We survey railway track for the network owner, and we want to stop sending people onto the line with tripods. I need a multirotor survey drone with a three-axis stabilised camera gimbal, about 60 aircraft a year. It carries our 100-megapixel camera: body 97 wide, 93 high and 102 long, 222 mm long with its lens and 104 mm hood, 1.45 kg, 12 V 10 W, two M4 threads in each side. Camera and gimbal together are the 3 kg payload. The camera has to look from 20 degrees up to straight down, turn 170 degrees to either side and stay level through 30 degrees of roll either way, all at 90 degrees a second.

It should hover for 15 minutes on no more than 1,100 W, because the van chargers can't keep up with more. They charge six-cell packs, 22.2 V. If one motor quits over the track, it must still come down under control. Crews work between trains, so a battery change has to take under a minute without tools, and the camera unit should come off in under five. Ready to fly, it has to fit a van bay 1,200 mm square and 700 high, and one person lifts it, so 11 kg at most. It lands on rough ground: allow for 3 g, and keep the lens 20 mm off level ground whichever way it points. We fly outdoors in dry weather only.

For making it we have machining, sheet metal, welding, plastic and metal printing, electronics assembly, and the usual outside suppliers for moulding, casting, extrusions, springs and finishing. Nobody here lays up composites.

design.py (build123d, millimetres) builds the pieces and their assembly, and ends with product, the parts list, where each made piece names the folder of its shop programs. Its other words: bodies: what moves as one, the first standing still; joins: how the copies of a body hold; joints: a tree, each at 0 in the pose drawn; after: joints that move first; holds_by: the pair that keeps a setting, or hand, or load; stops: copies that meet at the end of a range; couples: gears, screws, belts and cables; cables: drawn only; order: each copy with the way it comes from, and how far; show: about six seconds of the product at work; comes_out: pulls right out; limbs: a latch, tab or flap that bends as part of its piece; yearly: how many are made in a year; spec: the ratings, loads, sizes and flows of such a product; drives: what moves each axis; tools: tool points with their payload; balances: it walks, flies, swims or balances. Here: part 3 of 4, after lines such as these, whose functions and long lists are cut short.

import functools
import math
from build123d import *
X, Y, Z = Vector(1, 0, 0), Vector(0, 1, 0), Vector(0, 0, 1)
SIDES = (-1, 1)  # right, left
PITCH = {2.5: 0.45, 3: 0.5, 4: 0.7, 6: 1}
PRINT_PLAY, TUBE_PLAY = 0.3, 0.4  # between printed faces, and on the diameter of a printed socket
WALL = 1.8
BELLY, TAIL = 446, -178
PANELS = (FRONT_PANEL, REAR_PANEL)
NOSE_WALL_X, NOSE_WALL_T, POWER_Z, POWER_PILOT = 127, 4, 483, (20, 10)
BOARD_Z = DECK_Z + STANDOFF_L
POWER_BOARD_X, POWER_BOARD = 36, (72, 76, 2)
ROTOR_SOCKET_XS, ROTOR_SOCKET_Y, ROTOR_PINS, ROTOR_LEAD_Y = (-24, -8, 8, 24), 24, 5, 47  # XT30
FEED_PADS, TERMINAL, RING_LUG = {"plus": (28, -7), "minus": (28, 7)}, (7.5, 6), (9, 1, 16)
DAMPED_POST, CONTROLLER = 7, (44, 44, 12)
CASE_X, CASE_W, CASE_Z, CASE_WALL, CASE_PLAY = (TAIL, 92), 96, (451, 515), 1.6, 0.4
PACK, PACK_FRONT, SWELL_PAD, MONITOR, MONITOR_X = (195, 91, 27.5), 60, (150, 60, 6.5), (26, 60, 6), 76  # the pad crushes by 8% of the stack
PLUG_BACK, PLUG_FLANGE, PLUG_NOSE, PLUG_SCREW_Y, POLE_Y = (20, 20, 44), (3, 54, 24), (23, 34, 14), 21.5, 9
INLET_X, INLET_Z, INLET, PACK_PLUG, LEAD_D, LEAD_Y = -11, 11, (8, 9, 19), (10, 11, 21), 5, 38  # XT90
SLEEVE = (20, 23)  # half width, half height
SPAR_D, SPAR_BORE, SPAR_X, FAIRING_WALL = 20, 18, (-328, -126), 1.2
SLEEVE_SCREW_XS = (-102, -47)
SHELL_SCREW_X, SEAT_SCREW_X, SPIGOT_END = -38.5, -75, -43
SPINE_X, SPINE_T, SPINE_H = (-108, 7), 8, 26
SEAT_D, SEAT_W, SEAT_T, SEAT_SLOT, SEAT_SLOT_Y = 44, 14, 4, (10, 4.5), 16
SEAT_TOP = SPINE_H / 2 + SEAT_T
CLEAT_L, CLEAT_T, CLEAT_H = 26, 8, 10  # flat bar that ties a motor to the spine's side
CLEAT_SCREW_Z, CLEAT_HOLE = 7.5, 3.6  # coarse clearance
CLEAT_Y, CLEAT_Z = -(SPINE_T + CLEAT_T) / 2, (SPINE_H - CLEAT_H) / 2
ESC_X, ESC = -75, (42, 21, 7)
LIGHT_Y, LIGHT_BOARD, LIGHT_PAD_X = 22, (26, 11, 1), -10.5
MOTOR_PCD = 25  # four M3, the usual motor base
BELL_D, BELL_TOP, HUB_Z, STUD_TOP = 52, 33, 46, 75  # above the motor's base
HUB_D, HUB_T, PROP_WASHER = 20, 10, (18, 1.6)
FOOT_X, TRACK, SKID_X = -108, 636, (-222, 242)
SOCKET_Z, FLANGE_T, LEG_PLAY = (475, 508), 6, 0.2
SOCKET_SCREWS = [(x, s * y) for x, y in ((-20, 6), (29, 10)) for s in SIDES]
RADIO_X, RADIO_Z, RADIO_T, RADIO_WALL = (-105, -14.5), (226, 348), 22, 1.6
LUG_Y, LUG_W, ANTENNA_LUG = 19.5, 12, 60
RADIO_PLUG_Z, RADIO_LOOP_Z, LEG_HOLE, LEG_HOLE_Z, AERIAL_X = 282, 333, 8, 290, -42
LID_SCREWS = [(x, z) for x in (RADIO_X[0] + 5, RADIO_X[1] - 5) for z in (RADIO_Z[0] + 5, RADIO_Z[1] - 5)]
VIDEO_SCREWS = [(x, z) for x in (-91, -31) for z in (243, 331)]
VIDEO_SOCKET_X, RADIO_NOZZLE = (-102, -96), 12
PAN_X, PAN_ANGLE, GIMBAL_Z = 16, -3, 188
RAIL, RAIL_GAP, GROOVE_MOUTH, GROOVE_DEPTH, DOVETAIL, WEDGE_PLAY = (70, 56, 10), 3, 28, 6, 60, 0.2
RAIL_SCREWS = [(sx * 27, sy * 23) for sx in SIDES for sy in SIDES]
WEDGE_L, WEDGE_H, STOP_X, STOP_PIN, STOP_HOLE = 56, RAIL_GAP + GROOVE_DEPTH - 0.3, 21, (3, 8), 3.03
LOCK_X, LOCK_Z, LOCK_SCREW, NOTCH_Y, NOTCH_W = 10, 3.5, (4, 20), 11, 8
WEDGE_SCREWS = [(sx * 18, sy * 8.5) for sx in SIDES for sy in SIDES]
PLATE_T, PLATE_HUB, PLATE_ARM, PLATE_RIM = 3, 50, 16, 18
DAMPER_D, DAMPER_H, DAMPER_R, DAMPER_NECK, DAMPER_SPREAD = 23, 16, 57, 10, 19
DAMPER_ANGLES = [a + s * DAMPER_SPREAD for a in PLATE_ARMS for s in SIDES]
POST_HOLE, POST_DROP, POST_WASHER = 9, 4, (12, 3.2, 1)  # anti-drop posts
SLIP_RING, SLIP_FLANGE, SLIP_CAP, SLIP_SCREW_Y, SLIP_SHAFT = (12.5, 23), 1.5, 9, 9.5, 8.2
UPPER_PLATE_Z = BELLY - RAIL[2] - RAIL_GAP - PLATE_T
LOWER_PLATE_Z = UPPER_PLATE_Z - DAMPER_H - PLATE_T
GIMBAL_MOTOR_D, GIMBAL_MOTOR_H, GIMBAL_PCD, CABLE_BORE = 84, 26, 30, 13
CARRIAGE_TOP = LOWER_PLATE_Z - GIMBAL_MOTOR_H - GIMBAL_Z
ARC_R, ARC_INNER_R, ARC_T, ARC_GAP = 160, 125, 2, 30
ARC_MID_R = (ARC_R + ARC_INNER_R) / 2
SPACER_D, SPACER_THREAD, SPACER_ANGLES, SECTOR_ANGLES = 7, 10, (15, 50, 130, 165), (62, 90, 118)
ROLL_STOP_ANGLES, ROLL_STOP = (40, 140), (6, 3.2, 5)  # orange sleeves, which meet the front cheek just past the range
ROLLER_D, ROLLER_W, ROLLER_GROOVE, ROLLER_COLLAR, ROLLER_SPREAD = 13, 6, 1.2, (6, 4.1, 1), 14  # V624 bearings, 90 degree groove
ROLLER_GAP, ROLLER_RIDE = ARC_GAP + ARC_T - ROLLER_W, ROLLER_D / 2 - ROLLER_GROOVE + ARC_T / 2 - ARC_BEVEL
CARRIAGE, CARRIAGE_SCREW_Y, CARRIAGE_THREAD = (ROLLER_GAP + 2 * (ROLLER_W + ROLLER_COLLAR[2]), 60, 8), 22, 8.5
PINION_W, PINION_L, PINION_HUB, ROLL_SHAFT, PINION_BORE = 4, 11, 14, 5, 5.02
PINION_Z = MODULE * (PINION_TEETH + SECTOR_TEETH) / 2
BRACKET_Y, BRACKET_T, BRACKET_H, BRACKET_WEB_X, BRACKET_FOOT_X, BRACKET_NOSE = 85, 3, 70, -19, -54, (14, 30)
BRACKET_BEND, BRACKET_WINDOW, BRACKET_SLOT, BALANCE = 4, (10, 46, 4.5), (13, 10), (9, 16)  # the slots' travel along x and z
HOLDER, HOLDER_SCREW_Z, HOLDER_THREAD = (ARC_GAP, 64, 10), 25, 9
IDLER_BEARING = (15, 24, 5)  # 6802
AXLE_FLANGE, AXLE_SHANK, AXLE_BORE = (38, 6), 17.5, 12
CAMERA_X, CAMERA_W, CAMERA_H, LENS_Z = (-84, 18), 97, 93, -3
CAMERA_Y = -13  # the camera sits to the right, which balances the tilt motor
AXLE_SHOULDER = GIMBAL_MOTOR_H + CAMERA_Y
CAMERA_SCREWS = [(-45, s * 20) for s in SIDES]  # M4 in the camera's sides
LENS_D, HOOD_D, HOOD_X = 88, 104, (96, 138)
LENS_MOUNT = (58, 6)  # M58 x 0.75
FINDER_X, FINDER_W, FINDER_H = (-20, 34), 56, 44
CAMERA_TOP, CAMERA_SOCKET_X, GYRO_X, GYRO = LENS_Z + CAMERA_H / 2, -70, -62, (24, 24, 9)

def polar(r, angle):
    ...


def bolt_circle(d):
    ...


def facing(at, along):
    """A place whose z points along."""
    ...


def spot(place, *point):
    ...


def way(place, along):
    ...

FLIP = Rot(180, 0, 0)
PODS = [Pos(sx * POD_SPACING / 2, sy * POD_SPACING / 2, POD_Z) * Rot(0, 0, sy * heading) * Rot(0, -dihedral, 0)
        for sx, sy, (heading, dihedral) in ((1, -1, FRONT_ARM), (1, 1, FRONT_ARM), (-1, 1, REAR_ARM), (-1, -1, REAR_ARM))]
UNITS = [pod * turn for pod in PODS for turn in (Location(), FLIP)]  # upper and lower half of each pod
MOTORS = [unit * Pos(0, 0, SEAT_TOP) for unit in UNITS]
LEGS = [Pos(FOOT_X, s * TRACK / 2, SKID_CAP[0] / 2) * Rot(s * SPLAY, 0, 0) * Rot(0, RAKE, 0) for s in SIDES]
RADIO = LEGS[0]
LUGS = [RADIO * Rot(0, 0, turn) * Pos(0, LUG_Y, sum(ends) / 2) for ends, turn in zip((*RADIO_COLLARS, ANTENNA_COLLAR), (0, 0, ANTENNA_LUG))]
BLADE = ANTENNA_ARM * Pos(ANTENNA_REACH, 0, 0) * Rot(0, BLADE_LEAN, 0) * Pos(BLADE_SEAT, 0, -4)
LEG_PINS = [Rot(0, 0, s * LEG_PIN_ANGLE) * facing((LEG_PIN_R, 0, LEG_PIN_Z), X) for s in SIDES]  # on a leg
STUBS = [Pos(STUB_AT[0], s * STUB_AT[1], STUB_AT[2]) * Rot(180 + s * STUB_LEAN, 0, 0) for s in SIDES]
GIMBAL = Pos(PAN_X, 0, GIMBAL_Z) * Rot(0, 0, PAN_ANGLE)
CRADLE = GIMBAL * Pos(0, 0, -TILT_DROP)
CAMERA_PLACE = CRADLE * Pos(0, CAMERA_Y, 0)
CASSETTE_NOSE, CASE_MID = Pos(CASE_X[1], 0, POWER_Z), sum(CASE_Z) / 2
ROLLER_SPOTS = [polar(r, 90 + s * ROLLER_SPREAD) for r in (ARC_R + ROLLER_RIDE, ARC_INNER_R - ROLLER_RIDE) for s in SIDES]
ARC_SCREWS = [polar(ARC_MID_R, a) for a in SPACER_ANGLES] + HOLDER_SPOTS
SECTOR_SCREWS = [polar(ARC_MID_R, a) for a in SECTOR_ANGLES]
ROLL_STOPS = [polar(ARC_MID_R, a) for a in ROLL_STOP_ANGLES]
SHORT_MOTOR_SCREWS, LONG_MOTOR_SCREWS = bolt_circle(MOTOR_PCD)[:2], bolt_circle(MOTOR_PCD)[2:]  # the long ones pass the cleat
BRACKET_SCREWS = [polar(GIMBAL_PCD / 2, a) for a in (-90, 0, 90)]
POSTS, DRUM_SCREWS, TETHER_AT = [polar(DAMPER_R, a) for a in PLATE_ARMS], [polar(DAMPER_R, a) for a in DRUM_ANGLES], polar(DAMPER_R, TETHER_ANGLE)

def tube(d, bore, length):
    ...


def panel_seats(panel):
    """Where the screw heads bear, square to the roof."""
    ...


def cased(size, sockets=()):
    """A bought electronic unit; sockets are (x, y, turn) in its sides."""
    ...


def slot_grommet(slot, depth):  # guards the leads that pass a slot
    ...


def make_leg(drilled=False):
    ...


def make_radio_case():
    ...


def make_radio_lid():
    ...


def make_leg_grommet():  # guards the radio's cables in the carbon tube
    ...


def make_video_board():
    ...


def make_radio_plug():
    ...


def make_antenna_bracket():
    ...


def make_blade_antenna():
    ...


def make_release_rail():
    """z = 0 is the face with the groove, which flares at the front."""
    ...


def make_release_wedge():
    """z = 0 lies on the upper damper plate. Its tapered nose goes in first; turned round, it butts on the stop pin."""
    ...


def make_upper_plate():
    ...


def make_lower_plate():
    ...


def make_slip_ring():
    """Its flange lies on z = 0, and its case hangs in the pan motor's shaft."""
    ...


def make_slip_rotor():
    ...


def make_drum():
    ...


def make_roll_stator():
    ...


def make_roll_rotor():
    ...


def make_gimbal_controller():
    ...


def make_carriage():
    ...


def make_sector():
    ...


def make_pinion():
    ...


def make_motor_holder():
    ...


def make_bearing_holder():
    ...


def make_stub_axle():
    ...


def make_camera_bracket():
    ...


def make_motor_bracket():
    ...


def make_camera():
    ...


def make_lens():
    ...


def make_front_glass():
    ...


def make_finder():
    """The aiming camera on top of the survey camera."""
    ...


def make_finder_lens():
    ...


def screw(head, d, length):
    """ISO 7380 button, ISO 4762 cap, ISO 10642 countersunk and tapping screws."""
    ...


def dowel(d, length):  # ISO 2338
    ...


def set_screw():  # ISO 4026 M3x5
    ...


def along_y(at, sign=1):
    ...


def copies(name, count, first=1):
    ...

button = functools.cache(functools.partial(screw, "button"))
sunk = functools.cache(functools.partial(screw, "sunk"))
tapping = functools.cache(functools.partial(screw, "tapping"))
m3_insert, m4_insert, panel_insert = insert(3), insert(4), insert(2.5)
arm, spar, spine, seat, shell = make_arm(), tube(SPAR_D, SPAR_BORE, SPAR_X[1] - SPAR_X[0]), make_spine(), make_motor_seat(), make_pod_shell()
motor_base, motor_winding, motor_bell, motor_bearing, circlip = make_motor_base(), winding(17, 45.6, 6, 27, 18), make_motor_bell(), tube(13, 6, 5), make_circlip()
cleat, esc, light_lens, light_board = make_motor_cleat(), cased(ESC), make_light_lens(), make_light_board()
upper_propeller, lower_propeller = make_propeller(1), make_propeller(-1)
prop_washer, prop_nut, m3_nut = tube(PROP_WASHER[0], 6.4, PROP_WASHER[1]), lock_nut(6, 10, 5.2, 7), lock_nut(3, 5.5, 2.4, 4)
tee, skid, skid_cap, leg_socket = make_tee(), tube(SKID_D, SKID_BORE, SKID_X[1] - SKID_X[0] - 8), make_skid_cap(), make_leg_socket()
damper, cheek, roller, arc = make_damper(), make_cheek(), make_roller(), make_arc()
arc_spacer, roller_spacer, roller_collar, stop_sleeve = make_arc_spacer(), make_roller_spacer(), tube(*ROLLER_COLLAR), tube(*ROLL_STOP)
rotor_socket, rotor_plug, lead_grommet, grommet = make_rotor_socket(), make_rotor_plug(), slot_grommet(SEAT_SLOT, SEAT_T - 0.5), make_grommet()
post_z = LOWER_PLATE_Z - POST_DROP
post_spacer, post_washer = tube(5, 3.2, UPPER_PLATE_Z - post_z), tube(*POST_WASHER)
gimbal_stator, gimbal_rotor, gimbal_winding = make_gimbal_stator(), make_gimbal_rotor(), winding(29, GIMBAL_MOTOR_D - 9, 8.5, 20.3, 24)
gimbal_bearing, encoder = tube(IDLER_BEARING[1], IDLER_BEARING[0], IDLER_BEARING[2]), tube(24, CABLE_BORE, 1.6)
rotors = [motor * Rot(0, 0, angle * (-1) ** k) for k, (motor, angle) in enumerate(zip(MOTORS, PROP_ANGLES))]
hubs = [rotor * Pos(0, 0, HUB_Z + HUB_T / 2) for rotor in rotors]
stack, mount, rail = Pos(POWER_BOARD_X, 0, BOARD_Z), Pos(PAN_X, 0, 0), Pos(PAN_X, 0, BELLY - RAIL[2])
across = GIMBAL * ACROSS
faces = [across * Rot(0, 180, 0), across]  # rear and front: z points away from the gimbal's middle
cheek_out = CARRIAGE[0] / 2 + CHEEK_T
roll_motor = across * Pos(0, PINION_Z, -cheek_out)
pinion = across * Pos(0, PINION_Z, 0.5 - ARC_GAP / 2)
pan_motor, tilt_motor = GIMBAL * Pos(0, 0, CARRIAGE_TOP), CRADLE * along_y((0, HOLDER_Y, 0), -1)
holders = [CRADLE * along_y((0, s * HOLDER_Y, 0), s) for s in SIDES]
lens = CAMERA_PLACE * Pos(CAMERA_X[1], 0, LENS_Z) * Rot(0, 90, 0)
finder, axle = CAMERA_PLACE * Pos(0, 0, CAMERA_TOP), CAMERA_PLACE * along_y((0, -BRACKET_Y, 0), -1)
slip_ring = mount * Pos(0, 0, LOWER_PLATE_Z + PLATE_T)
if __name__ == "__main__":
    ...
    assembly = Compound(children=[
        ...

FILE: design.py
        *[unit * Pos(0, 0, SPINE_H / 2) * seat for unit in UNITS],  # Motor seat
        *[unit * Pos(0, SEAT_SLOT_Y, SPINE_H / 2) * lead_grommet for unit in UNITS],  # Lead grommet
        *[unit * Pos(SEAT_SCREW_X, 0, SEAT_TOP) * sunk(3, 12) for unit in UNITS],  # Seat screw
        *[unit * Pos(0, CLEAT_Y, CLEAT_Z) * cleat for unit in UNITS],  # Motor cleat
        *[unit * along_y((0, CLEAT_Y - CLEAT_T / 2, CLEAT_SCREW_Z), -1) * button(3, 16) for unit in UNITS],  # Cleat screw
        *[unit * shell for unit in UNITS],  # Pod shell
        *[unit * Pos(SHELL_SCREW_X, 0, SLEEVE[1] - WALL - PRINT_PLAY) * sunk(3, 16) for unit in UNITS],  # Shell screw
        *[unit * Pos(x, 0, SLEEVE[1]) * button(4, 20) for unit in UNITS for x in SLEEVE_SCREW_XS],  # Sleeve screw
        *[unit * along_y((ESC_X, SPINE_T / 2, 0)) * esc for unit in UNITS],  # Speed controller
        *[unit * light_lens for unit in UNITS[:2] + UNITS[6:]],  # Green lens
        *[unit * light_lens for unit in UNITS[2:6]],  # Red lens
        *[unit * along_y((0, LIGHT_Y, 0)) * light_board for unit in UNITS],  # Light board
        *[motor * motor_base for motor in MOTORS],  # Motor base
        *[motor * motor_winding for motor in MOTORS],  # Motor winding
        *[motor * Pos(0, 0, z) * motor_bearing for motor in MOTORS for z in (0, 22)],  # Motor bearing
        *[rotor * motor_bell for rotor in rotors],  # Motor bell
        *[rotor * Pos(0, 0, -0.72) * circlip for rotor in rotors],  # Motor clip
        *[motor * Pos(x, y, -SEAT_T) * FLIP * button(3, 8) for motor in MOTORS for x, y in SHORT_MOTOR_SCREWS],  # Motor screw
        *[motor * Pos(x, y, -SEAT_T - CLEAT_H) * FLIP * button(3, 18) for motor in MOTORS for x, y in LONG_MOTOR_SCREWS],  # Long motor screw
        *[hub * upper_propeller for hub in hubs[::2]],  # Upper propeller
        *[hub * FLIP * lower_propeller for hub in hubs[1::2]],  # Lower propeller
        *[hub * Pos(0, 0, HUB_T / 2) * prop_washer for hub in hubs],  # Propeller washer
        *[hub * Pos(0, 0, HUB_T / 2 + PROP_WASHER[1]) * prop_nut for hub in hubs],  # Propeller nut

        LEGS[0] * make_leg(drilled=True),  # Right leg-1
        LEGS[1] * make_leg(),  # Left leg-1
        *[leg * tee for leg in LEGS],  # Tee
        *[facing((SKID_X[0] + 4, leg.position.Y, leg.position.Z), X) * skid for leg in LEGS],  # Skid
        *[facing((x - 4 * s, leg.position.Y, leg.position.Z), X * s) * skid_cap for leg in LEGS for x, s in zip(SKID_X, SIDES)],  # Skid cap
        *[leg * leg_socket for leg in LEGS],  # Leg socket
        *[leg * Pos(x, y, SOCKET_Z[1]) * FLIP * m4_insert for leg in LEGS for x, y in SOCKET_SCREWS],  # Leg insert
        *[leg * Pos(x, y, SOCKET_Z[1] - FLANGE_T) * FLIP * button(4, 14) for leg in LEGS for x, y in SOCKET_SCREWS],  # Socket screw
        *[leg * pin * m3_insert for leg in LEGS for pin in LEG_PINS],  # Pin insert
        *[leg * pin * button(3, 12) for leg in LEGS for pin in LEG_PINS],  # Pin screw
        RADIO * make_radio_case(),  # Radio case-1
        RADIO * facing((RADIO_X[1] - RADIO_WALL, 0, LEG_HOLE_Z), X) * make_leg_grommet(),  # Leg grommet-1
        RADIO * along_y((0, RADIO_T / 2, 0), -1) * make_radio_lid(),  # Radio lid-1
        *[RADIO * along_y((x, RADIO_T / 2, z)) * tapping(2.9, 9.5) for x, z in LID_SCREWS],  # Lid screw
        RADIO * make_video_board(),  # Video transmitter-1
        *[RADIO * along_y((x, -1.4, z)) * tapping(2.2, 6.5) for x, z in VIDEO_SCREWS],  # Video screw
        RADIO * facing((RADIO_X[0] - RADIO_NOZZLE, 0, RADIO_PLUG_Z), -X) * make_radio_plug(),  # Radio plug-1
        RADIO * make_antenna_bracket(),  # Antenna bracket-1
        BLADE * make_blade_antenna(),  # Blade antenna-1
        *[lug * facing((-LUG_W / 2, 0, 0), -X) * m3_insert for lug in LUGS],  # Collar insert
        *[lug * facing((LUG_W / 2, 0, 0), X) * button(3, 12) for lug in LUGS],  # Collar screw

        *[mount * Pos(x, y, BELLY) * FLIP * m3_insert for x, y in RAIL_SCREWS],  # Rail insert
        rail * make_release_rail(),  # Release rail-1
        *[rail * Pos(x, y) * FLIP * sunk(3, 14) for x, y in RAIL_SCREWS],  # Rail screw
        rail * Pos(STOP_X, 0, RAIL[2] - STOP_PIN[1]) * dowel(*STOP_PIN),  # Stop pin-1
        rail * along_y((LOCK_X, NOTCH_Y + LOCK_SCREW[1], LOCK_Z)) * screw("cap", *LOCK_SCREW),  # Lock screw-1
        mount * Pos(0, 0, UPPER_PLATE_Z + PLATE_T) * make_release_wedge(),  # Release wedge-1
        mount * Pos(0, 0, UPPER_PLATE_Z) * make_upper_plate(),  # Upper plate-1
        *[mount * Pos(x, y, UPPER_PLATE_Z) * FLIP * button(3, 10) for x, y in WEDGE_SCREWS],  # Wedge screw
        *[mount * Pos(*polar(DAMPER_R, a), LOWER_PLATE_Z + PLATE_T) * damper for a in DAMPER_ANGLES],  # Damper
        mount * Pos(0, 0, LOWER_PLATE_Z) * make_lower_plate(),  # Lower plate-1
        *[mount * Pos(x, y, UPPER_PLATE_Z + PLATE_T) * button(3, 35) for x, y in POSTS],  # Anti-drop screw
        *[mount * Pos(x, y, post_z) * post_spacer for x, y in POSTS],  # Anti-drop spacer
        *[mount * Pos(x, y, post_z) * FLIP * post_washer for x, y in POSTS],  # Anti-drop washer
        *[mount * Pos(x, y, post_z - POST_WASHER[2]) * FLIP * m3_nut for x, y in POSTS],  # Anti-drop nut
        mount * make_drum(),  # Drum-1
        *[mount * Pos(x, y, LOWER_PLATE_Z) * FLIP * tapping(2.9, 9.5) for x, y in DRUM_SCREWS],  # Drum screw
        *[mount * Pos(x, y, LOWER_PLATE_Z + PLATE_T) * button(3, 8) for x, y in bolt_circle(GIMBAL_PCD)],  # Pan rotor screw
        slip_ring * make_slip_ring(),  # Slip ring-1
        slip_ring * make_slip_rotor(),  # Slip rotor-1
        *[slip_ring * Pos(0, s * SLIP_SCREW_Y, SLIP_FLANGE) * button(2.5, 4) for s in SIDES],  # Slip screw
        *[motor * gimbal_stator for motor in (pan_motor, tilt_motor)],  # Gimbal stator
        *[motor * gimbal_winding for motor in (pan_motor, tilt_motor)],  # Gimbal winding
        *[motor * Pos(0, 0, 1.2) * encoder for motor in (pan_motor, tilt_motor)],  # Gimbal encoder
        *[motor * Pos(0, 0, z) * gimbal_bearing for motor in (pan_motor, tilt_motor) for z in (6, 15)],  # Gimbal bearing
        *[motor * gimbal_rotor for motor in (pan_motor * Rot(0, 0, -PAN_ANGLE), tilt_motor * Rot(0, 0, 45))],  # Gimbal rotor
        pan_motor * Pos(0, 0, -CARRIAGE[2]) * make_carriage(),  # Carriage-1
        *[place * grommet for place in (pan_motor * Pos(0, 0, -CARRIAGE[2]), holders[1] * Pos(0, 0, HOLDER[2]) * FLIP)],  # Grommet
        *[pan_motor * Pos(x, y, -CARRIAGE[2]) * FLIP * button(3, 12) for x, y in bolt_circle(GIMBAL_PCD)],  # Pan stator screw
        *[face * Pos(0, 0, CARRIAGE[0] / 2) * cheek for face in faces],  # Cheek
        *[face * Pos(s * CARRIAGE_SCREW_Y, CARRIAGE_TOP - CARRIAGE[2] / 2, cheek_out) * button(3, 10) for face in faces for s in SIDES],  # Cheek screw
        *[face * Pos(y, z, ROLLER_GAP / 2) * roller for face in faces for y, z in ROLLER_SPOTS],  # Roller
        *[face * Pos(y, z, ROLLER_GAP / 2 + ROLLER_W) * roller_collar for face in faces for y, z in ROLLER_SPOTS],  # Roller collar
        *[across * Pos(y, z, -ROLLER_GAP / 2) * roller_spacer for y, z in ROLLER_SPOTS],  # Roller spacer
        *[face * Pos(y, z, cheek_out) * button(4, 16) for face in faces for y, z in ROLLER_SPOTS],  # Roller screw
        roll_motor * make_roll_stator(),  # Roll stator-1
        roll_motor * make_roll_rotor(),  # Roll rotor-1
        pinion * make_pinion(),  # Pinion-1
        pinion * along_y((0, PINION_HUB / 2, (PINION_W + PINION_L) / 2)) * set_screw(),  # Set screw-1
        across * Pos(0, PINION_Z, cheek_out) * make_gimbal_controller(),  # Gimbal controller-1
        *[face * Pos(y, PINION_Z + z, CARRIAGE[0] / 2) * FLIP * button(3, 8) for face in faces for y, z in bolt_circle(MOTOR_PCD)],  # Drive screw
        *[face * Pos(0, 0, ARC_GAP / 2) * arc for face in faces],  # Arc
        *[across * Pos(*polar(ARC_MID_R, a), -ARC_GAP / 2) * arc_spacer for a in SPACER_ANGLES],  # Arc spacer
        *[face * Pos(y, z, ARC_GAP / 2 + ARC_T) * button(3, 10) for face in faces for y, z in ARC_SCREWS],  # Arc screw
        *[across * Pos(y, z, ARC_GAP / 2 + ARC_T) * stop_sleeve for y, z in ROLL_STOPS],  # Stop sleeve
        *[across * Pos(y, z, ARC_GAP / 2 + ARC_T + ROLL_STOP[2]) * button(3, 12) for y, z in ROLL_STOPS],  # Stop screw
        *[across * Pos(y, z, ARC_GAP / 2) * FLIP * m3_nut for y, z in ROLL_STOPS],  # Stop nut
        across * Pos(0, 0, -ARC_GAP / 2) * make_sector(),  # Gear sector-1
        *[faces[0] * Pos(y, z, ARC_GAP / 2 + ARC_T) * button(3, 6) for y, z in SECTOR_SCREWS],  # Sector screw
        holders[0] * make_bearing_holder(),  # Bearing holder-1
        holders[1] * make_motor_holder(),  # Motor holder-1
        *[holders[1] * Pos(x, y, HOLDER[2]) * button(3, 16) for x, y in bolt_circle(GIMBAL_PCD)],  # Tilt stator screw
        holders[0] * tube(IDLER_BEARING[1], 18.4, IDLER_BEARING[2]),  # Idler outer ring-1
        holders[0] * tube(17.9, IDLER_BEARING[0], IDLER_BEARING[2]),  # Idler inner ring-1
        axle * Rot(0, 0, 45) * make_stub_axle(),  # Stub axle-1

        axle * tube(AXLE_BORE - 0.1, AXLE_BORE - 2, AXLE_SHOULDER + HOLDER[2] + 2),  # Cable bush-1
        CAMERA_PLACE * FLIP * make_camera_bracket(),  # Camera bracket-1
        CAMERA_PLACE * along_y((0, BRACKET_T - BRACKET_Y, 0), -1) * slot_grommet(BRACKET_SLOT, BRACKET_T),  # Bracket grommet-1
        CAMERA_PLACE * make_motor_bracket(),  # Motor bracket-1
        *[CRADLE * along_y((x, y - s * BRACKET_T, z), -s) * button(3, 8) for s, y in zip(SIDES, (CAMERA_Y - BRACKET_Y, BRACKET_Y)) for x, z in BRACKET_SCREWS],  # Bracket screw
        CAMERA_PLACE * make_camera(),  # Camera-1
        *[CAMERA_PLACE * along_y((x, s * (CAMERA_W / 2 + BRACKET_T), z), s) * button(4, 10) for s in SIDES for x, z in CAMERA_SCREWS],  # Camera screw
        lens * make_lens(),  # Lens-1
        lens * Pos(0, 0, HOOD_X[0] - CAMERA_X[1] - 4) * make_front_glass(),  # Front glass-1
        finder * make_finder(),  # Aiming camera-1
        finder * facing((FINDER_X[1] - 4, 0, 20), X) * make_finder_lens(),  # Aiming lens-1
        *[finder * Pos(FINDER_X[0] - 7, s * 14, 3) * button(4, 10) for s in SIDES],  # Aiming screw
        finder * Pos(GYRO_X, 0, 0) * cased(GYRO),  # Gyro-1
    ])


# ---- Pieces

CARBON, MATT, ANODISED = "#1d1f23 paint", "#21211f plastic", "#1b1c1e anodised"
ALUMINIUM = "aluminium 6061-T6"
ROTOR_MOTOR = "brushless outrunner motor 4615, 350 rpm/V, 22.2 V, 25 A peak"
GIMBAL_MOTOR = "brushless gimbal motor 7507, 22.2 V, hollow shaft, 14-bit encoder"
ROLL_MOTOR = "brushless servo motor 40 mm, 22.2 V, 14-bit encoder"
SLIP = "capsule slip ring 12.5 mm, 12 ways of 2 A, two of them for video"
CAMERA = "aerial camera, 100 megapixels, 12 V 10 W, with 80 mm lens and hood"
FINDER = "HD aiming camera, 12 V"


def made(name, material, finish, folder=None):
    return {name: {"folder": folder or name.lower().replace(" ", "_"), "material": material, "finish": finish}}


def bought(name, what, finish, material, grams, threads=()):
    return {name: {"bought": what, "finish": finish, "material": material, "grams": grams, **({"threads": list(threads)} if threads else {})}}


def standard(what, *names, finish="stainless steel"):
    return {name: {"bought": what, "finish": finish} for name in names}


def thread(d, start, end, male=False, pitch=None):
    return {"male": male, "d": d, "pitch": pitch or PITCH[d], "from": list(start), "to": list(end)}


def tapped_circle(d, z0, z1):
    return [thread(3, (x, y, z0), (x, y, z1)) for x, y in bolt_circle(d)]


PIECES = {
    **made("Fuselage", "PA12", CARBON), **made("Arm", "PA12", CARBON), **made("Pod shell", "PA12", MATT),
    **made("Front panel", "PA12", "white paint"), **made("Rear panel", "PA12", "white paint"),
    **made("Green lens", "resin", "#8fd08a plastic", "light_lens"), **made("Red lens", "resin", "#e8403c plastic", "light_lens"),
    **made("Deck", "phenolic laminate", MATT), **made("Upper plate", ALUMINIUM, ANODISED), **made("Lower plate", ALUMINIUM, ANODISED),
    **made("Power board", "FR4", "green plastic"), **made("Regulator board", "FR4", "green plastic"), **made("Light board", "FR4", "white plastic"),
    **made("Battery case", "PA12", MATT), **made("Battery cap", "PA12", MATT),
    **made("Spine", ALUMINIUM, "aluminium"), **made("Motor seat", ALUMINIUM, "aluminium"), **made("Motor cleat", ALUMINIUM, "aluminium"),
    **made("Tee", "PA12", MATT), **made("Leg socket", "PA12", MATT),
    **made("Radio case", "PA12", MATT), **made("Radio lid", "PA12", MATT), **made("Antenna bracket", "PA12", MATT),
    **made("Release rail", ALUMINIUM, ANODISED), **made("Release wedge", ALUMINIUM, ANODISED), **made("Drum", "PA12", CARBON),
    **made("Carriage", ALUMINIUM, ANODISED), **made("Cheek", ALUMINIUM, ANODISED), **made("Arc", "aluminium 7075-T6", ANODISED),
    **made("Gear sector", "aluminium 7075-T6", ANODISED),
    **made("Arc spacer", ALUMINIUM, "aluminium"), **made("Roller spacer", ALUMINIUM, "aluminium"),
    **made("Motor holder", ALUMINIUM, ANODISED), **made("Bearing holder", ALUMINIUM, ANODISED), **made("Stub axle", ALUMINIUM, ANODISED),
    **made("Camera bracket", "aluminium 5052-H32", "aluminium"), **made("Motor bracket", "aluminium 5052-H32", "aluminium"),

    **bought("Motor base", ROTOR_MOTOR, "black paint", "aluminium", 20, tapped_circle(MOTOR_PCD, 0, 4)),
    **bought("Motor winding", ROTOR_MOTOR, "copper", "copper", 88),
    **bought("Motor bearing", ROTOR_MOTOR, "steel", "steel", 2.7),
    **bought("Motor bell", ROTOR_MOTOR, "black paint", "steel", 61, [thread(6, (0, 0, STUD_TOP), (0, 0, HUB_Z + HUB_T - 2), male=True)]),
    **bought("Motor clip", ROTOR_MOTOR, "blackened steel", "steel", 0.3),
    **bought("Upper propeller", "carbon-filled propeller 17.5 x 5.5 in, anticlockwise", "#272c37 plastic", "PA6-GF30", 40),
    **bought("Lower propeller", "carbon-filled propeller 17.5 x 5.5 in, clockwise", "#272c37 plastic", "PA6-GF30", 40),
    **bought("Propeller washer", "large washer ISO 7093, 6.4 x 18", "#4a4c50 paint", "aluminium", 1),
    **bought("Speed controller", "brushless speed controller, 6S, 40 A, with 12 V lamp output", "black plastic", "FR4", 14),
    **bought("Rotor socket", "keyed board socket XT30PW, 15 A, 30 A peak", "#d8a820 plastic", "brass", 1.5),
    **bought("Rotor plug", "keyed plug XT30U, 15 A, 30 A peak", "#d8a820 plastic", "PA6", 1),
    **bought("Lead grommet", "oval rubber grommet for a 10 x 4.5 slot", "black rubber", "rubber EPDM", 0.2),
    **bought("Leg grommet", "rubber grommet for an 8 mm hole", "black rubber", "rubber EPDM", 0.3),
    **bought("Spar", "carbon tube 20 x 18, cut to length", CARBON, "carbon fibre", 19),
    **bought("Right leg", "carbon tube 25 x 23, cut to length, notched and drilled for pins and cables", CARBON, "carbon fibre", 61),
    **bought("Left leg", "carbon tube 25 x 23, cut to length, notched and drilled for pins", CARBON, "carbon fibre", 61),
    **bought("Skid", "carbon tube 12 x 10, cut to length", CARBON, "carbon fibre", 24),
    **bought("Skid cap", "rubber ferrule for 12 mm tube", "black rubber", "rubber EPDM", 5),
    **bought("Front gasket", "adhesive foam tape 3 x 1, 400 long", "black foam", "foam", 0.3),
    **bought("Rear gasket", "adhesive foam tape 3 x 1, 330 long", "black foam", "foam", 0.3),
    **bought("Flight controller", "flight controller, 5 V, two supply inputs, battery telemetry input, doubled gyros, barometer", "#c8651b plastic", "ABS", 38),
    **bought("Damped post", "rubber-damped standoff M3 x 7", "black rubber", "steel", 1,
             [thread(3, (0, 0, -7), (0, 0, 0), male=True), thread(3, (0, 0, DAMPED_POST), (0, 0, DAMPED_POST - 6))]),
    **bought("Satellite receiver", "GNSS receiver with patch antenna and compass, 5 V", "black plastic", "ABS", 32),
    **bought("Control receiver", "control and telemetry receiver, 2.4 GHz, 5 V", "black plastic", "ABS", 7),
    **bought("Antenna socket", "SMA bulkhead socket", "brass", "brass", 4, [thread(6.35, (0, 0, 9), (0, 0, 3), True, 0.7)]),
    **bought("Stub antenna", "stub antenna, 2.4 GHz, SMA", "black plastic", "ABS", 4, [thread(6.35, (0, 0, 4), (0, 0, 9.5), False, 0.7)]),
    **bought("Payload socket", "keyed push-pull socket, size 2B, 12 poles, 5 A", "steel", "brass", 20),
    **bought("Payload plug", "keyed push-pull elbow plug, size 2B, 12 poles, 5 A", "black plastic", "ABS", 22),
    **bought("Battery pack", "lithium polymer battery 6S 22.2 V 8 Ah 15C with 100 A fuse, protection and thermistor", "#2f4f8f plastic", "lithium polymer", 1040),
    **bought("Swell pad", "adhesive silicone foam pad 150 x 60 x 6.5", "black foam", "foam", 6),
    **bought("Pack plug", "keyed plug XT90, on the pack's leads", "#d8a820 plastic", "PA6", 7),
    **bought("Battery monitor", "battery monitor and balancer, 2 x 6S, with serial output", "green plastic", "FR4", 18),
    **bought("Power plug", "touch-proof female blind-mate connector, 2 poles 200 A peak, pre-charge, 4 signal contacts, two XT90 inlets", "#d8a820 plastic", "PA6", 36),
    **bought("Power socket", "shrouded male blind-mate connector, 2 floating poles 200 A peak, 4 signal contacts, voltage and current sensor", "#d8a820 plastic", "PA6", 24),
    **bought("Feed terminal", "solder-in screw terminal M4, 200 A peak", "brass", "brass", 2, [thread(4, (0, 0, TERMINAL[1]), (0, 0, 0.5))]),
    **bought("Ring lug", "crimped ring lug M4 for 8 AWG", "copper", "copper", 2.5),
    **bought("Video transmitter", "digital video transmitter board, 12 V 6 W, with heat sink and coaxial input", "green plastic", "FR4", 65),
    **bought("Radio plug", "keyed coaxial video plug", "black plastic", "ABS", 3),
    **bought("Blade antenna", "blade antenna, 5.8 GHz", "black plastic", "ABS", 7),
    **bought("Damper", "silicone ball damper 23 x 16, for 1.2 kg, 3.6 N/mm", "black rubber", "silicone", 6),
    **bought("Slip ring", SLIP, "black plastic", "ABS", 6), **bought("Slip rotor", SLIP, "black plastic", "ABS", 3),
    **bought("Anti-drop spacer", "aluminium spacer 5 x 3.2 x 23", "aluminium", "aluminium", 0.7),
    **bought("Anti-drop washer", "penny washer 3.2 x 12 x 1", "stainless steel", "stainless steel", 0.8),
    **bought("Stop sleeve", "aluminium spacer 6 x 3.2 x 5", "#c47a3c anodised", "aluminium", 0.3),
    **bought("Roller collar", "shim ring 6 x 4.1 x 1", "stainless steel", "stainless steel", 0.1),
    **bought("Grommet", "rubber grommet for a 16 mm bore", "black rubber", "rubber EPDM", 1.5),
    **bought("Bracket grommet", "oval rubber grommet for a 13 x 10 slot", "black rubber", "rubber EPDM", 0.2),
    **bought("Cable bush", "nylon cable bush 12 x 10, cut to length", "black plastic", "PA6", 1),
    **bought("Gimbal stator", GIMBAL_MOTOR, "black paint", "aluminium", 50, tapped_circle(GIMBAL_PCD, 0, 7)),
    **bought("Gimbal winding", GIMBAL_MOTOR, "copper", "copper", 95),
    **bought("Gimbal encoder", GIMBAL_MOTOR, "green plastic", "FR4", 2),
    **bought("Gimbal bearing", GIMBAL_MOTOR, "steel", "steel", 6),
    **bought("Gimbal rotor", GIMBAL_MOTOR, "black paint", "aluminium", 80, tapped_circle(GIMBAL_PCD, GIMBAL_MOTOR_H, GIMBAL_MOTOR_H - 5.5)),
    **bought("Roll stator", ROLL_MOTOR, "black paint", "aluminium", 65, tapped_circle(MOTOR_PCD, 0, -5.5)),
    **bought("Roll rotor", ROLL_MOTOR, "steel", "steel", 25),
    **bought("Pinion", "spring-loaded anti-backlash spur gear, module 1.25, 18 teeth, bore 5", "brass", "brass", 19,
             [thread(3, (0, PINION_HUB / 2, (PINION_W + PINION_L) / 2), (0, PINION_BORE / 2, (PINION_W + PINION_L) / 2))]),
    **bought("Roller", "V-groove ball bearing V624ZZ, 4 x 13 x 6", "steel", "steel", 3.6),
    **bought("Gimbal controller", "three-axis brushless gimbal controller, 22.2 V, 3 x 1.5 A, with 5 V sensor supply and camera pass-through", "black plastic", "ABS", 32, tapped_circle(MOTOR_PCD, 0, 6)),
    **bought("Gyro", "gimbal gyro module, 5 V", "black plastic", "ABS", 6),
    **bought("Camera", CAMERA, "#c9ccd2 paint", "aluminium", 930,
             [thread(4, (x, s * CAMERA_W / 2, z), (x, s * (CAMERA_W / 2 - 9), z)) for s in SIDES for x, z in CAMERA_SCREWS]
             + [thread(4, (FINDER_X[0] - 7, s * 14, CAMERA_TOP), (FINDER_X[0] - 7, s * 14, CAMERA_TOP - 9)) for s in SIDES]
             + [thread(LENS_MOUNT[0], (CAMERA_X[1], 0, LENS_Z), (CAMERA_X[1] - LENS_MOUNT[1] - 2, 0, LENS_Z), False, 0.75)]),
    **bought("Lens", CAMERA, "black plastic", "aluminium", 470, [thread(LENS_MOUNT[0], (0, 0, -LENS_MOUNT[1]), (0, 0, 0), True, 0.75)]),
    **bought("Front glass", CAMERA, "#1c2433 paint", "glass", 45),
    **bought("Aiming camera", FINDER, "#dfe3e6 paint", "ABS", 60), **bought("Aiming lens", FINDER, "black plastic", "ABS", 3),

    **standard("BEARING 6802", "Idler outer ring", "Idler inner ring"),
    **standard("INSERT M2.5x4", "Panel insert", finish="brass"), **standard("INSERT M4x8", "Leg insert", finish="brass"),
    **standard("INSERT M3x4", "Deck insert", "Power insert", "Rail insert", "Collar insert", "Cap insert", "Plug insert", "Pin insert", finish="brass"),
    **standard("STANDOFF M3x6", "Standoff"), **standard("ISO2338 3x8", "Stop pin"), **standard("ISO4026 M3x5", "Set screw"),
    **standard("ISO7380 M2.5x4", "Slip screw"), **standard("ISO7380 M2.5x6", "Panel screw"),
    **standard("ISO7380 M3x6", "Deck screw", "Board screw", "Power screw", "Cap screw", "Sector screw"),
    **standard("ISO7380 M3x8", "Controller screw", "Plug screw", "Motor screw", "Pan rotor screw", "Drive screw", "Bracket screw"),
    **standard("ISO7380 M3x10", "Cheek screw", "Arc screw", "Wedge screw"), **standard("ISO7380 M3x12", "Collar screw", "Pin screw", "Pan stator screw", "Stop screw"),
    **standard("ISO7380 M3x16", "Tilt stator screw", "Cleat screw"), **standard("ISO7380 M3x18", "Long motor screw"), **standard("ISO7380 M3x35", "Anti-drop screw"),
    **standard("ISO7380 M4x6", "Terminal screw"), **standard("ISO7380 M4x10", "Camera screw", "Aiming screw"),
    **standard("ISO7380 M4x14", "Socket screw"), **standard("ISO7380 M4x16", "Roller screw"), **standard("ISO7380 M4x20", "Sleeve screw"),
    **standard("ISO10642 M3x12", "Seat screw"), **standard("ISO10642 M3x14", "Rail screw"), **standard("ISO10642 M3x16", "Shell screw"),
    **standard("ISO4762 M4x20", "Lock screw"), **standard("ISO7040 M6", "Propeller nut"), **standard("ISO10511 M3", "Anti-drop nut", "Stop nut"),
    **standard("TAPPING 2.9x9.5", "Lid screw", "Drum screw"), **standard("TAPPING 2.2x6.5", "Video screw"),
}

# ---- Bodies and joins

ROTORS = [f"{pod} {level} rotor" for pod in ("front right", "front left", "rear left", "rear right") for level in ("upper", "lower")]
PROPELLERS = [f"{level} propeller-{k}" for k in range(1, 5) for level in ("Upper", "Lower")]
LENSES = copies("Green lens", 2) + copies("Red lens", 4) + copies("Green lens", 2, 3)
LEG_TUBES = ["Right leg-1", "Left leg-1"]


def gimbal_motor(n):
    """The parts of a gimbal motor that stay with its stator."""
    return [f"Gimbal stator-{n}", f"Gimbal winding-{n}", f"Gimbal encoder-{n}", *copies("Gimbal bearing", 2, 2 * n - 1)]


BODIES = {
    "frame": ["Fuselage-1"],
    **{rotor: [f"Motor bell-{n}", f"Motor clip-{n}", PROPELLERS[n - 1], f"Propeller washer-{n}", f"Propeller nut-{n}"] for n, rotor in enumerate(ROTORS, 1)},
    "battery": ["Battery case-1", "Battery cap-1", "Swell pad-1", "Power plug-1", "Battery monitor-1",
                *[copy for name in ("Battery pack", "Pack plug", "Plug insert", "Plug screw", "Cap insert", "Cap screw") for copy in copies(name, 2)]],
    "carriage": ["Carriage-1", "Grommet-1", "Slip rotor-1", *gimbal_motor(1), *copies("Pan stator screw", 4), *copies("Cheek", 2), *copies("Cheek screw", 4), *copies("Roller", 8),
                 *copies("Roller collar", 8), *copies("Roller spacer", 4), *copies("Roller screw", 8), "Roll stator-1", "Gimbal controller-1", *copies("Drive screw", 8)],
    "pinion": ["Roll rotor-1", "Pinion-1", "Set screw-1"],
    "horseshoe": [*copies("Arc", 2), *copies("Arc spacer", 4), *copies("Arc screw", 16), "Gear sector-1", *copies("Sector screw", 3), "Bearing holder-1",
                  "Motor holder-1", *copies("Tilt stator screw", 4), *gimbal_motor(2), "Idler outer ring-1",
                  *copies("Stop sleeve", 2), *copies("Stop screw", 2), *copies("Stop nut", 2), "Grommet-2"],
    "cradle": ["Camera-1", "Gimbal rotor-2", "Idler inner ring-1", "Stub axle-1", "Cable bush-1", "Camera bracket-1", "Bracket grommet-1", "Motor bracket-1", *copies("Bracket screw", 6),
               *copies("Camera screw", 4), "Lens-1", "Front glass-1", "Aiming camera-1", "Aiming lens-1", *copies("Aiming screw", 2), "Gyro-1"],
}


def joined(how, host, *guests):
    return [[guest, host, how] for guest in guests]


# Screws in metal threads get threadlocker; the gimbal's lock screw has a nylon patch.
JOINS = [
    # the knurled inserts are set hot
    *joined("press", "Fuselage-1", *copies("Panel insert", 8), *copies("Deck insert", 4), *copies("Power insert", 2), *copies("Rail insert", 4), *copies("Leg insert", 8)),
    *joined("press", "Radio case-1", *copies("Collar insert", 2)), ["Collar insert-3", "Antenna bracket-1", "press"],
    *joined("press", "Battery case-1", *copies("Plug insert", 2)), *joined("press", "Battery cap-1", *copies("Cap insert", 2)),
    *[join for n in (1, 2) for join in joined("press", f"Leg socket-{n}", *copies("Pin insert", 2, 2 * n - 1))],
    *joined("press", "Deck-1", *copies("Standoff", 8)),  # their knurled shanks broach into the laminate
    # epoxy; the sockets are bedded in it
    *joined("glue", "Fuselage-1", *copies("Spar", 4), *copies("Arm", 4), *copies("Antenna socket", 2), "Payload socket-1"),
    *[[f"Spar-{n}", f"Arm-{n}", "glue"] for n in range(1, 5)],
    ["Blade antenna-1", "Antenna bracket-1", "glue"], ["Cable bush-1", "Stub axle-1", "glue"],
    ["Front glass-1", "Lens-1", "glue"],  # held as its maker sells it
    *[[f"Light board-{n}", lens, "glue"] for n, lens in enumerate(LENSES, 1)],
    *[[lens, f"Pod shell-{k // 2 * 2 + 2}", "glue"] for k, lens in enumerate(LENSES)],
    # adhesive tape and pads, which peel off for service
    *joined("glue", "Fuselage-1", "Front gasket-1", "Rear gasket-1"), *joined("glue", "Deck-1", "Satellite receiver-1", *copies("Control receiver", 2)),
    ["Battery monitor-1", "Battery case-1", "glue"], *joined("glue", "Swell pad-1", *copies("Battery pack", 2)), ["Gyro-1", "Camera-1", "glue"],
    *[[f"Speed controller-{k + 1}", f"Spine-{k // 2 + 1}", "glue"] for k in range(8)],
    # retaining compound; the idler bearing finds its depth when the camera is fitted
    ["Stop pin-1", "Release rail-1", "glue"], ["Idler outer ring-1", "Bearing holder-1", "glue"], ["Idler inner ring-1", "Stub axle-1", "glue"],
    *[join for n, leg in enumerate(LEG_TUBES, 1) for join in (*joined("glue", f"Tee-{n}", leg, f"Skid-{n}"), [f"Leg socket-{n}", leg, "glue"],
                                                            *joined("press", f"Skid-{n}", *copies("Skid cap", 2, 2 * n - 1)))],
    *joined("clamp", "Right leg-1", "Radio case-1", "Antenna bracket-1"),
    *joined("solder", "Power board-1", *copies("Rotor socket", 8), *copies("Feed terminal", 2)),
    # plugged by hand: friction holds the rotor, pack and video plugs, a push-pull latch the payload plug
    *[[f"Rotor plug-{n}", f"Rotor socket-{n}", "press"] for n in range(1, 9)], ["Payload plug-1", "Payload socket-1", "press"],
    *joined("press", "Power plug-1", *copies("Pack plug", 2)), ["Radio plug-1", "Video transmitter-1", "press"],
    *joined("snap", "Upper plate-1", *copies("Damper", 8)), *joined("snap", "Lower plate-1", *copies("Damper", 8)),
    *joined("press", "Grommet-1", "Carriage-1", "Slip rotor-1"), ["Grommet-2", "Motor holder-1", "press"], *joined("press", "Leg grommet-1", "Radio case-1", "Right leg-1"),
    *[[f"Lead grommet-{n}", f"Motor seat-{n}", "press"] for n in range(1, 9)], ["Bracket grommet-1", "Camera bracket-1", "press"],
]

# ---- Order of assembly

FORWARD, LEFT = way(GIMBAL, X), way(GIMBAL, Y)


def put(names, origin=None, travel=30):
    step = {"put": [names] if isinstance(names, str) else list(names)}
    return step if origin is None else {**step, "from": origin, "travel": travel}


def lead(names, *moves):
    return {**put(names), "path": list(moves)}


def pod_steps(n):
    """Motors and cleats on their seats, seats and cleats on the spine, shells over them; then the pod slides into its arm."""
    pod, units = PODS[n - 1], [(k, UNITS[k - 1]) for k in (2 * n - 1, 2 * n)]
    groups, inner, shells, screws = [], [put(f"Spine-{n}")], [], []
    for k, unit in units:
        up, aside = way(unit, Z), way(unit, -Y)
        groups += [{"group": f"motor {k}", "steps": [
            put(f"Motor seat-{k}"), put(f"Lead grommet-{k}", -up),
            put([f"Motor base-{k}", f"Motor winding-{k}", *copies("Motor bearing", 2, 2 * k - 1), f"Motor bell-{k}", f"Motor clip-{k}"], up),
            put(copies("Motor screw", 2, 2 * k - 1), -up), put(f"Motor cleat-{k}", -up), put(copies("Long motor screw", 2, 2 * k - 1), -up)]},
            {"group": f"light {k}", "steps": [put(LENSES[k - 1]), put(f"Light board-{k}", way(unit, -Y))]}]
        inner += [put(f"Speed controller-{k}", way(unit, Y)), lead(f"@motor {k}", aside * 2, up * 30), put(f"Seat screw-{k}", up), put(f"Cleat screw-{k}", aside)]
        shells.append([put(f"Pod shell-{k}", up, 110), put(f"Shell screw-{k}", up)])
        screws.append(put(copies("Sleeve screw", 2, 2 * k - 1), up))
    lights = [put(f"@light {k}", way(pod, Z), 8) for k, unit in units]
    return [*groups, {"group": f"pod {n}", "steps": inner + shells[1] + lights + shells[0]}, put(f"@pod {n}", way(pod, X), 90), *screws]


def leg_steps(n):
    """Radio and antenna slide up the tube from below; then foot and socket are bonded on."""
    leg = LEGS[n - 1]
    up, pins = way(leg, Z), [(k, way(leg * pin, Z)) for k, pin in enumerate(LEG_PINS, 2 * n - 1)]
    radio = [put("@radio", -up, 350), put(copies("Collar screw", 2), way(leg, X)),
             lead("Leg grommet-1", way(leg, X) * -6.5, way(leg, Y) * 30), put("Radio lid-1", way(leg, Y)), put(copies("Lid screw", 4), way(leg, Y)),
             put("Antenna bracket-1", -up, 260), put("Collar insert-3", way(LUGS[2], -X)), put("Blade antenna-1", way(BLADE, -Z)), put("Collar screw-3", way(LUGS[2], X))]
    return [{"group": f"socket {n}", "steps": [put(f"Leg socket-{n}"), *[put(f"Pin insert-{k}", out) for k, out in pins]]},
            {"group": f"foot {n}", "steps": [put(f"Tee-{n}"), put(f"Skid-{n}", X, 150), put(f"Skid cap-{2 * n - 1}", -X), put(f"Skid cap-{2 * n}", X)]},
            {"group": f"leg {n}", "steps": [put(LEG_TUBES[n - 1]), *radio * (n == 1), put(f"@foot {n}", -up, 50), put(f"@socket {n}", up, 65),
                                            *[put(f"Pin screw-{k}", out) for k, out in pins]]},
            put(f"@leg {n}", -up, 40), put(copies("Socket screw", 4, 4 * n - 3), -up, 60)]


def rollers(first):
    """The upper pair drops onto an arc's rim, the lower pair comes from under it."""
    return [put(copies("Roller", 2, first), Z, 10), put(copies("Roller", 2, first + 2), -Z, 10)]


ORDER = [
    put("Fuselage-1"),
    *[put(f"Panel insert-{n}", way(seat, Z)) for n, seat in enumerate((seat for panel in PANELS for seat in panel_seats(panel)), 1)],
    put(copies("Deck insert", 4), Z, 60), put(copies("Rail insert", 4), -Z), put(copies("Power insert", 2), Z, 70),
    *[put(copies("Leg insert", 4, 4 * k + 1), way(leg, -Z)) for k, leg in enumerate(LEGS)],
    *[step for n, pod in enumerate(PODS, 1) for step in (put(f"Spar-{n}", way(pod, X), 70), put(f"Arm-{n}", way(pod, X), 160))],
    *[put(f"{name}-{n}", way(stub, Z)) for n, stub in enumerate(STUBS, 1) for name in ("Antenna socket", "Stub antenna")],
    put("Payload socket-1", -Z), lead("Power socket-1", (-22, 0, 0), (0, 0, 90)), put(copies("Power screw", 2), Z, 70),
    {"group": "deck", "steps": [put("Deck-1"), put(copies("Standoff", 8), -Z)]},
    put("@deck", -X, 280), put(copies("Deck screw", 4), Z, 50),
    lead("Satellite receiver-1", (0, 0, 6), (40, 0, 0), (0, 0, 50)),
    *[lead(f"Control receiver-{n}", (0, 0, 7), (55, -s * 20, 0), (0, 0, 50)) for n, s in enumerate(SIDES, 1)],
    lead("Regulator board-1", (0, 0, 10), (-10, 0, 0), (0, 0, 50)), put(copies("Board screw", 4), Z, 50),
    {"group": "power board", "steps": [put("Power board-1"), put(copies("Rotor socket", 8), Z), put(copies("Feed terminal", 2), Z)]},
    put("@power board", Z, 50), put(copies("Ring lug", 2), Z, 40), put(copies("Terminal screw", 2), Z, 40),
    put(copies("Damped post", 4), Z, 50), put("Flight controller-1", Z, 40), put(copies("Controller screw", 4), Z, 40),
    *[step for n in range(1, 5) for step in pod_steps(n)],
    *[lead(copies("Rotor plug", 4, first), (0, s * 9, 0), (0, 0, 7), (0, -s * 17, 0), (0, 0, 45)) for first, s in ((1, 1), (5, -1))],
    {"group": "rail", "steps": [put("Release rail-1"), put("Stop pin-1", Z)]}, put("@rail", -Z), put(copies("Rail screw", 4), -Z),
    {"group": "radio", "steps": [
        put("Radio case-1"), put(copies("Collar insert", 2), way(RADIO, -X), 110), put("Video transmitter-1", way(RADIO, Y)), put(copies("Video screw", 4), way(RADIO, Y)),
        put("Radio plug-1", way(RADIO, -X))]},
    *leg_steps(1), *leg_steps(2),
    {"group": "idler", "steps": [put("Bearing holder-1"), put(["Idler outer ring-1", "Idler inner ring-1"], LEFT), put("Stub axle-1", LEFT)]},
    {"group": "tilt drive", "steps": [put("Motor holder-1"), put("Grommet-2", LEFT), put([*gimbal_motor(2), "Gimbal rotor-2"], -LEFT), put(copies("Tilt stator screw", 4), LEFT)]},
    {"group": "pan drive", "steps": [put("Carriage-1"), put("Grommet-1", -Z), put([*gimbal_motor(1), "Gimbal rotor-1"], Z), put(copies("Pan stator screw", 4), -Z)]},
    {"group": "rear cheek", "steps": [put("Cheek-1"), put(["Roll stator-1", "Roll rotor-1"], -FORWARD), put(copies("Drive screw", 4), FORWARD),
                                      put("Pinion-1", FORWARD), put("Set screw-1", Z)]},
    {"group": "front cheek", "steps": [put("Cheek-2"), put("Gimbal controller-1", FORWARD), put(copies("Drive screw", 4, 5), -FORWARD)]},
    {"group": "camera", "steps": [put(["Camera-1", "Lens-1", "Front glass-1"]), put(["Aiming camera-1", "Aiming lens-1"], Z), put(copies("Aiming screw", 2), Z, 50), put("Gyro-1", Z)]},
    {"group": "release", "steps": [put("Upper plate-1"), put("Release wedge-1", Z), put(copies("Wedge screw", 4), -Z)]},
    {"group": "gimbal", "steps": [
        put("Arc-1"), put("Gear sector-1", FORWARD), put(copies("Sector screw", 3), -FORWARD), put(copies("Arc spacer", 4), FORWARD),
        put("@idler", FORWARD, 50), put("@tilt drive", LEFT * -1, 40), put(copies("Arc screw", 8), -FORWARD), put("Arc-2", FORWARD, 50), put(copies("Arc screw", 8, 9), FORWARD),
        put(copies("Stop sleeve", 2), FORWARD), put(copies("Stop screw", 2), FORWARD), put(copies("Stop nut", 2), -FORWARD, 15),
        *rollers(1), put(copies("Roller collar", 4), -FORWARD), put("@rear cheek", Z, 80), put(copies("Roller spacer", 4), FORWARD, 50),
        put(copies("Roller screw", 4), -FORWARD), put("@pan drive", Z), put(copies("Cheek screw", 2), -FORWARD), *rollers(5),
        put(copies("Roller collar", 4, 5), FORWARD), put("@front cheek", FORWARD), put(copies("Roller screw", 4, 5) + copies("Cheek screw", 2, 3), FORWARD),
        put("Lower plate-1", Z), put(copies("Pan rotor screw", 4), Z), put(["Slip ring-1", "Slip rotor-1"], Z, 40), put(copies("Slip screw", 2), Z),
        put("Drum-1", Z, 60), put(copies("Drum screw", 4), -Z), put(copies("Damper", 8), Z), put("@release", Z),
        put(copies("Anti-drop screw", 4), Z, 40),
        *[lead(f"Anti-drop {name}-{n}", (0, 0, -62), (3 * x, 3 * y, 0)) for n, (x, y) in enumerate(POSTS, 1) for name in ("spacer", "washer", "nut")],
        put("Camera bracket-1", -Z, 90), put(copies("Bracket screw", 3), LEFT, 20), put("Bracket grommet-1", LEFT, 20),
        put("Motor bracket-1", -Z, 90), put(copies("Bracket screw", 3, 4), -LEFT, 20),
        put("@camera", -Z, 130), put(copies("Camera screw", 2), -LEFT, 20), put(copies("Camera screw", 2, 3), LEFT, 20), put("Cable bush-1", -LEFT, 50)]},
    put("@gimbal", X, 260), put("Lock screw-1", Y, 100), put("Payload plug-1", -Z, 15),
    put(["Front gasket-1", "Rear gasket-1"], Z), put(["Front panel-1", "Rear panel-1"], Z),
    *[put(f"Panel screw-{n}", way(seat, Z)) for n, seat in enumerate((seat for panel in PANELS for seat in panel_seats(panel)), 1)],
    {"group": "packs", "steps": [put("Battery pack-1"), put("Swell pad-1", Z), put("Battery pack-2", Z)]},
    {"group": "cap", "steps": [put("Battery cap-1"), put("Cap insert-1", -Y), put("Cap insert-2", Y)]},
    {"group": "battery", "steps": [
        put("Battery case-1"), put(copies("Plug insert", 2), X), lead("Battery monitor-1", (-20, 0, 0), (0, 0, 70)), put("Power plug-1", X), put(copies("Plug screw", 2), X),
        put("@packs", -X, 250), put("Pack plug-1", -Y, 50), put("Pack plug-2", Y, 50), put("@cap", -X, 50), put("Cap screw-1", -Y), put("Cap screw-2", Y)]},
    *[put(name, way(unit, Z), 35) for n, unit in enumerate(UNITS, 1) for name in (PROPELLERS[n - 1], f"Propeller washer-{n}", f"Propeller nut-{n}")],
    put("@battery", -X, 310),  # last, so that nobody handles a propeller on a live aircraft
]

# ---- Cables
# 22.2 V, battery: 50 A in hover, 180 A peak. Two packs, each with a 100 A fuse and an XT90 plug > blind-mate connector, sockets on the live side
#   > 8 AWG pair with ring lugs > screw terminals of the power board.
#   Pulling the cassette isolates everything. The pilot's stop command disarms all eight speed controllers through the flight controller.
# Battery state: balance leads and thermistors > battery monitor > the connector's signal contacts; with the socket's voltage and current sensor
#   > one lead > the flight controller, which warns, returns home and lands before the packs' protection opens.
# 22.2 V, rotors: a 30 A fuse and a keyed plug each on the power board > a 14 AWG pair through the spar > 40 A speed controller > three 16 AWG phases
#   > motor, 22.5 A peak, sensorless, no brake. A signal pair reaches each speed controller from the flight controller; its 12 V 20 mA lamp output feeds the light board.
#   With its leads unplugged under the front panel and four screws out, a pod draws out of its arm.
# 5 V, 2 x 2 A (0.6 A in each): two converters on the regulator board, each with its own 1 A fuse, latching plug and lead from the power board, and its own
#   lead > flight controller > satellite receiver and two control receivers. They share no fuse or plug with each other or with the payload.
# 12 V, 1.5 A and 0.6 A (1.5 A in together): a 3 A fuse on the power board > two converters behind fuses of 1.5 A and 1 A. The first > payload socket > slip ring
#   > gimbal controller > a loop on the right, through the stub axle > camera (10 W) > aiming camera. The second > right leg > video transmitter.
# 22.2 V, 3 A, fused on the power board > payload socket > slip ring (two ways a pole) > gimbal controller (3 x 1.5 A), which the flight controller commands by the same way.
#   From there: pan and roll motors with their encoders, a loop on the left to the tilt motor and its encoder, and 5 V with the gyro's data in a lead of its own on the right.
# Video: aiming camera > camera > its lead > gimbal controller > slip ring > payload socket > coax down the right leg, through the radio case and round its loop
#   > radio plug > video transmitter > blade antenna.
# Each gimbal lead is threaded by its small plug (7 x 3.2), which passes every bore on its way.

RED, BLACK, GREY, YELLOW = "red rubber", "black rubber", "grey rubber", "yellow rubber"


def run(body, place, *points):
    return [(body, spot(place, *point)) for point in points]


def fixed(*points):
    return run("frame", Location(), *points)


def cable(d, finish, corners, radius=0):
    """A cable along straight runs, bent at each corner to over three diameters, and as near to radius as the runs allow."""
    runs = [b - a for (_, a), (_, b) in zip(corners, corners[1:])]
    ways = [one.normalized() for one in runs]
    through = [[*corners[0], ways[0]]]
    for k, ((body, point), before, after) in enumerate(zip(corners[1:], ways, ways[1:])):
        half_turn = math.tan(math.radians(before.get_angle(after)) / 2)
        back = max(3.2 * d * half_turn, min(radius * half_turn, 0.45 * runs[k].length, 0.45 * runs[k + 1].length))
        through += [[body, point - before * back, before], [body, point + after * back, after]] if back > 0.3 else [[body, point, after]]
    return {"d": d, "finish": finish, "through": through + [[*corners[-1], ways[-1]]]}


def rotor_cables(k):
    """Supply and signal from the hull to one speed controller, and its leads to motor and light."""
    unit, rear = UNITS[k], k >= 4
    side = 1 if unit.position.Y > 0 else -1
    inner, outer, y = ESC_X - ESC[0] / 2, ESC_X + ESC[0] / 2, (SPINE_T + ESC[2]) / 2
    pad_z, port_z = BOARD_Z + POWER_BOARD[2] + 2.7, BOARD_Z + POWER_BOARD[2] + DAMPED_POST + CONTROLLER[2] / 2
    out = []
    for finish, z in ((RED, 1), (BLACK, -1)):
        arm = run("frame", unit, (inner, y, 5 * z), (SPINE_X[0] - 2, y, 5 * z), (SPAR_X[1] + 2, 3.2, 3.2 * z), (SPAR_X[0] - 14, 3.2, 3.2 * z))
        foot, lane = arm[-1][1], 2 * (k % 2) + (z * side > 0)
        x = POWER_BOARD_X + ROTOR_SOCKET_XS[k % 2 + 2 * (not rear)] + z * side * ROTOR_PINS / 2
        lane_y = side * (ROTOR_LEAD_Y + (11 + 3.2 * lane if rear else 21))
        across = [(foot.X, lane_y, pad_z)] * rear
        out.append(cable(3, finish, arm + fixed(*across, (x, lane_y, pad_z), (x, side * ROTOR_LEAD_Y, pad_z))))
    arm = run("frame", unit, (inner, y, 0), (SPINE_X[0] - 2, y, 0), (SPAR_X[1] + 2, 6.8, 0), (SPAR_X[0] - 14, 6.8, 0))
    foot, x = arm[-1][1], POWER_BOARD_X + (-5 if rear else 5) + (k % 2 - 0.5) * 2.4
    out.append(cable(2, GREY, arm + fixed((foot.X, foot.Y, pad_z + 4), (x, side * 42, port_z), (x, side * CONTROLLER[1] / 2, port_z))))
    for n, finish in enumerate((RED, YELLOW, BLACK)):
        x, z = 2.6 * (n - 1), 8 - 2.6 * n
        out.append(cable(2.2, finish, run("frame", unit, (outer, y, z), (-46, y + 0.5, z), (-22, 14.5, z), (x, SEAT_SLOT_Y, z), (x, SEAT_SLOT_Y, SEAT_TOP))))
    out.append(cable(1.6, GREY, run("frame", unit, (outer, y, -1), (-40, y, -1), (LIGHT_PAD_X, 11, 0), (LIGHT_PAD_X, LIGHT_Y, 0))))
    return out


def battery_cables():
    """From each pack to its plug and to the monitor, and from the monitor to the signal contacts."""
    out, monitor_top, front = [], CASE_Z[0] + CASE_WALL + MONITOR[2], PACK_FRONT - CASE_X[1]
    for s in SIDES:
        for finish, dz in ((RED, 4), (BLACK, -4)):
            z = s * (INLET_Z + 1) + dz
            out.append(cable(LEAD_D, finish, run("battery", CASSETTE_NOSE, (front, s * LEAD_Y, z), (INLET_X, s * LEAD_Y, z), (INLET_X, s * (PLUG_BACK[1] / 2 + PACK_PLUG[1]), z))))
        z = CASE_MID + s * INLET_Z
        out.append(cable(2.5, GREY, run("battery", Location(), (PACK_FRONT, s * 15, z), (PACK_FRONT + 8.5, s * 15, z), (PACK_FRONT + 8.5, s * 15, monitor_top))))
    return out + [cable(2, GREY, run("battery", Location(), (PACK_FRONT + 5, 0, monitor_top), (PACK_FRONT + 5, 0, POWER_Z), (CASE_X[1] - PLUG_BACK[0], 0, POWER_Z)))]
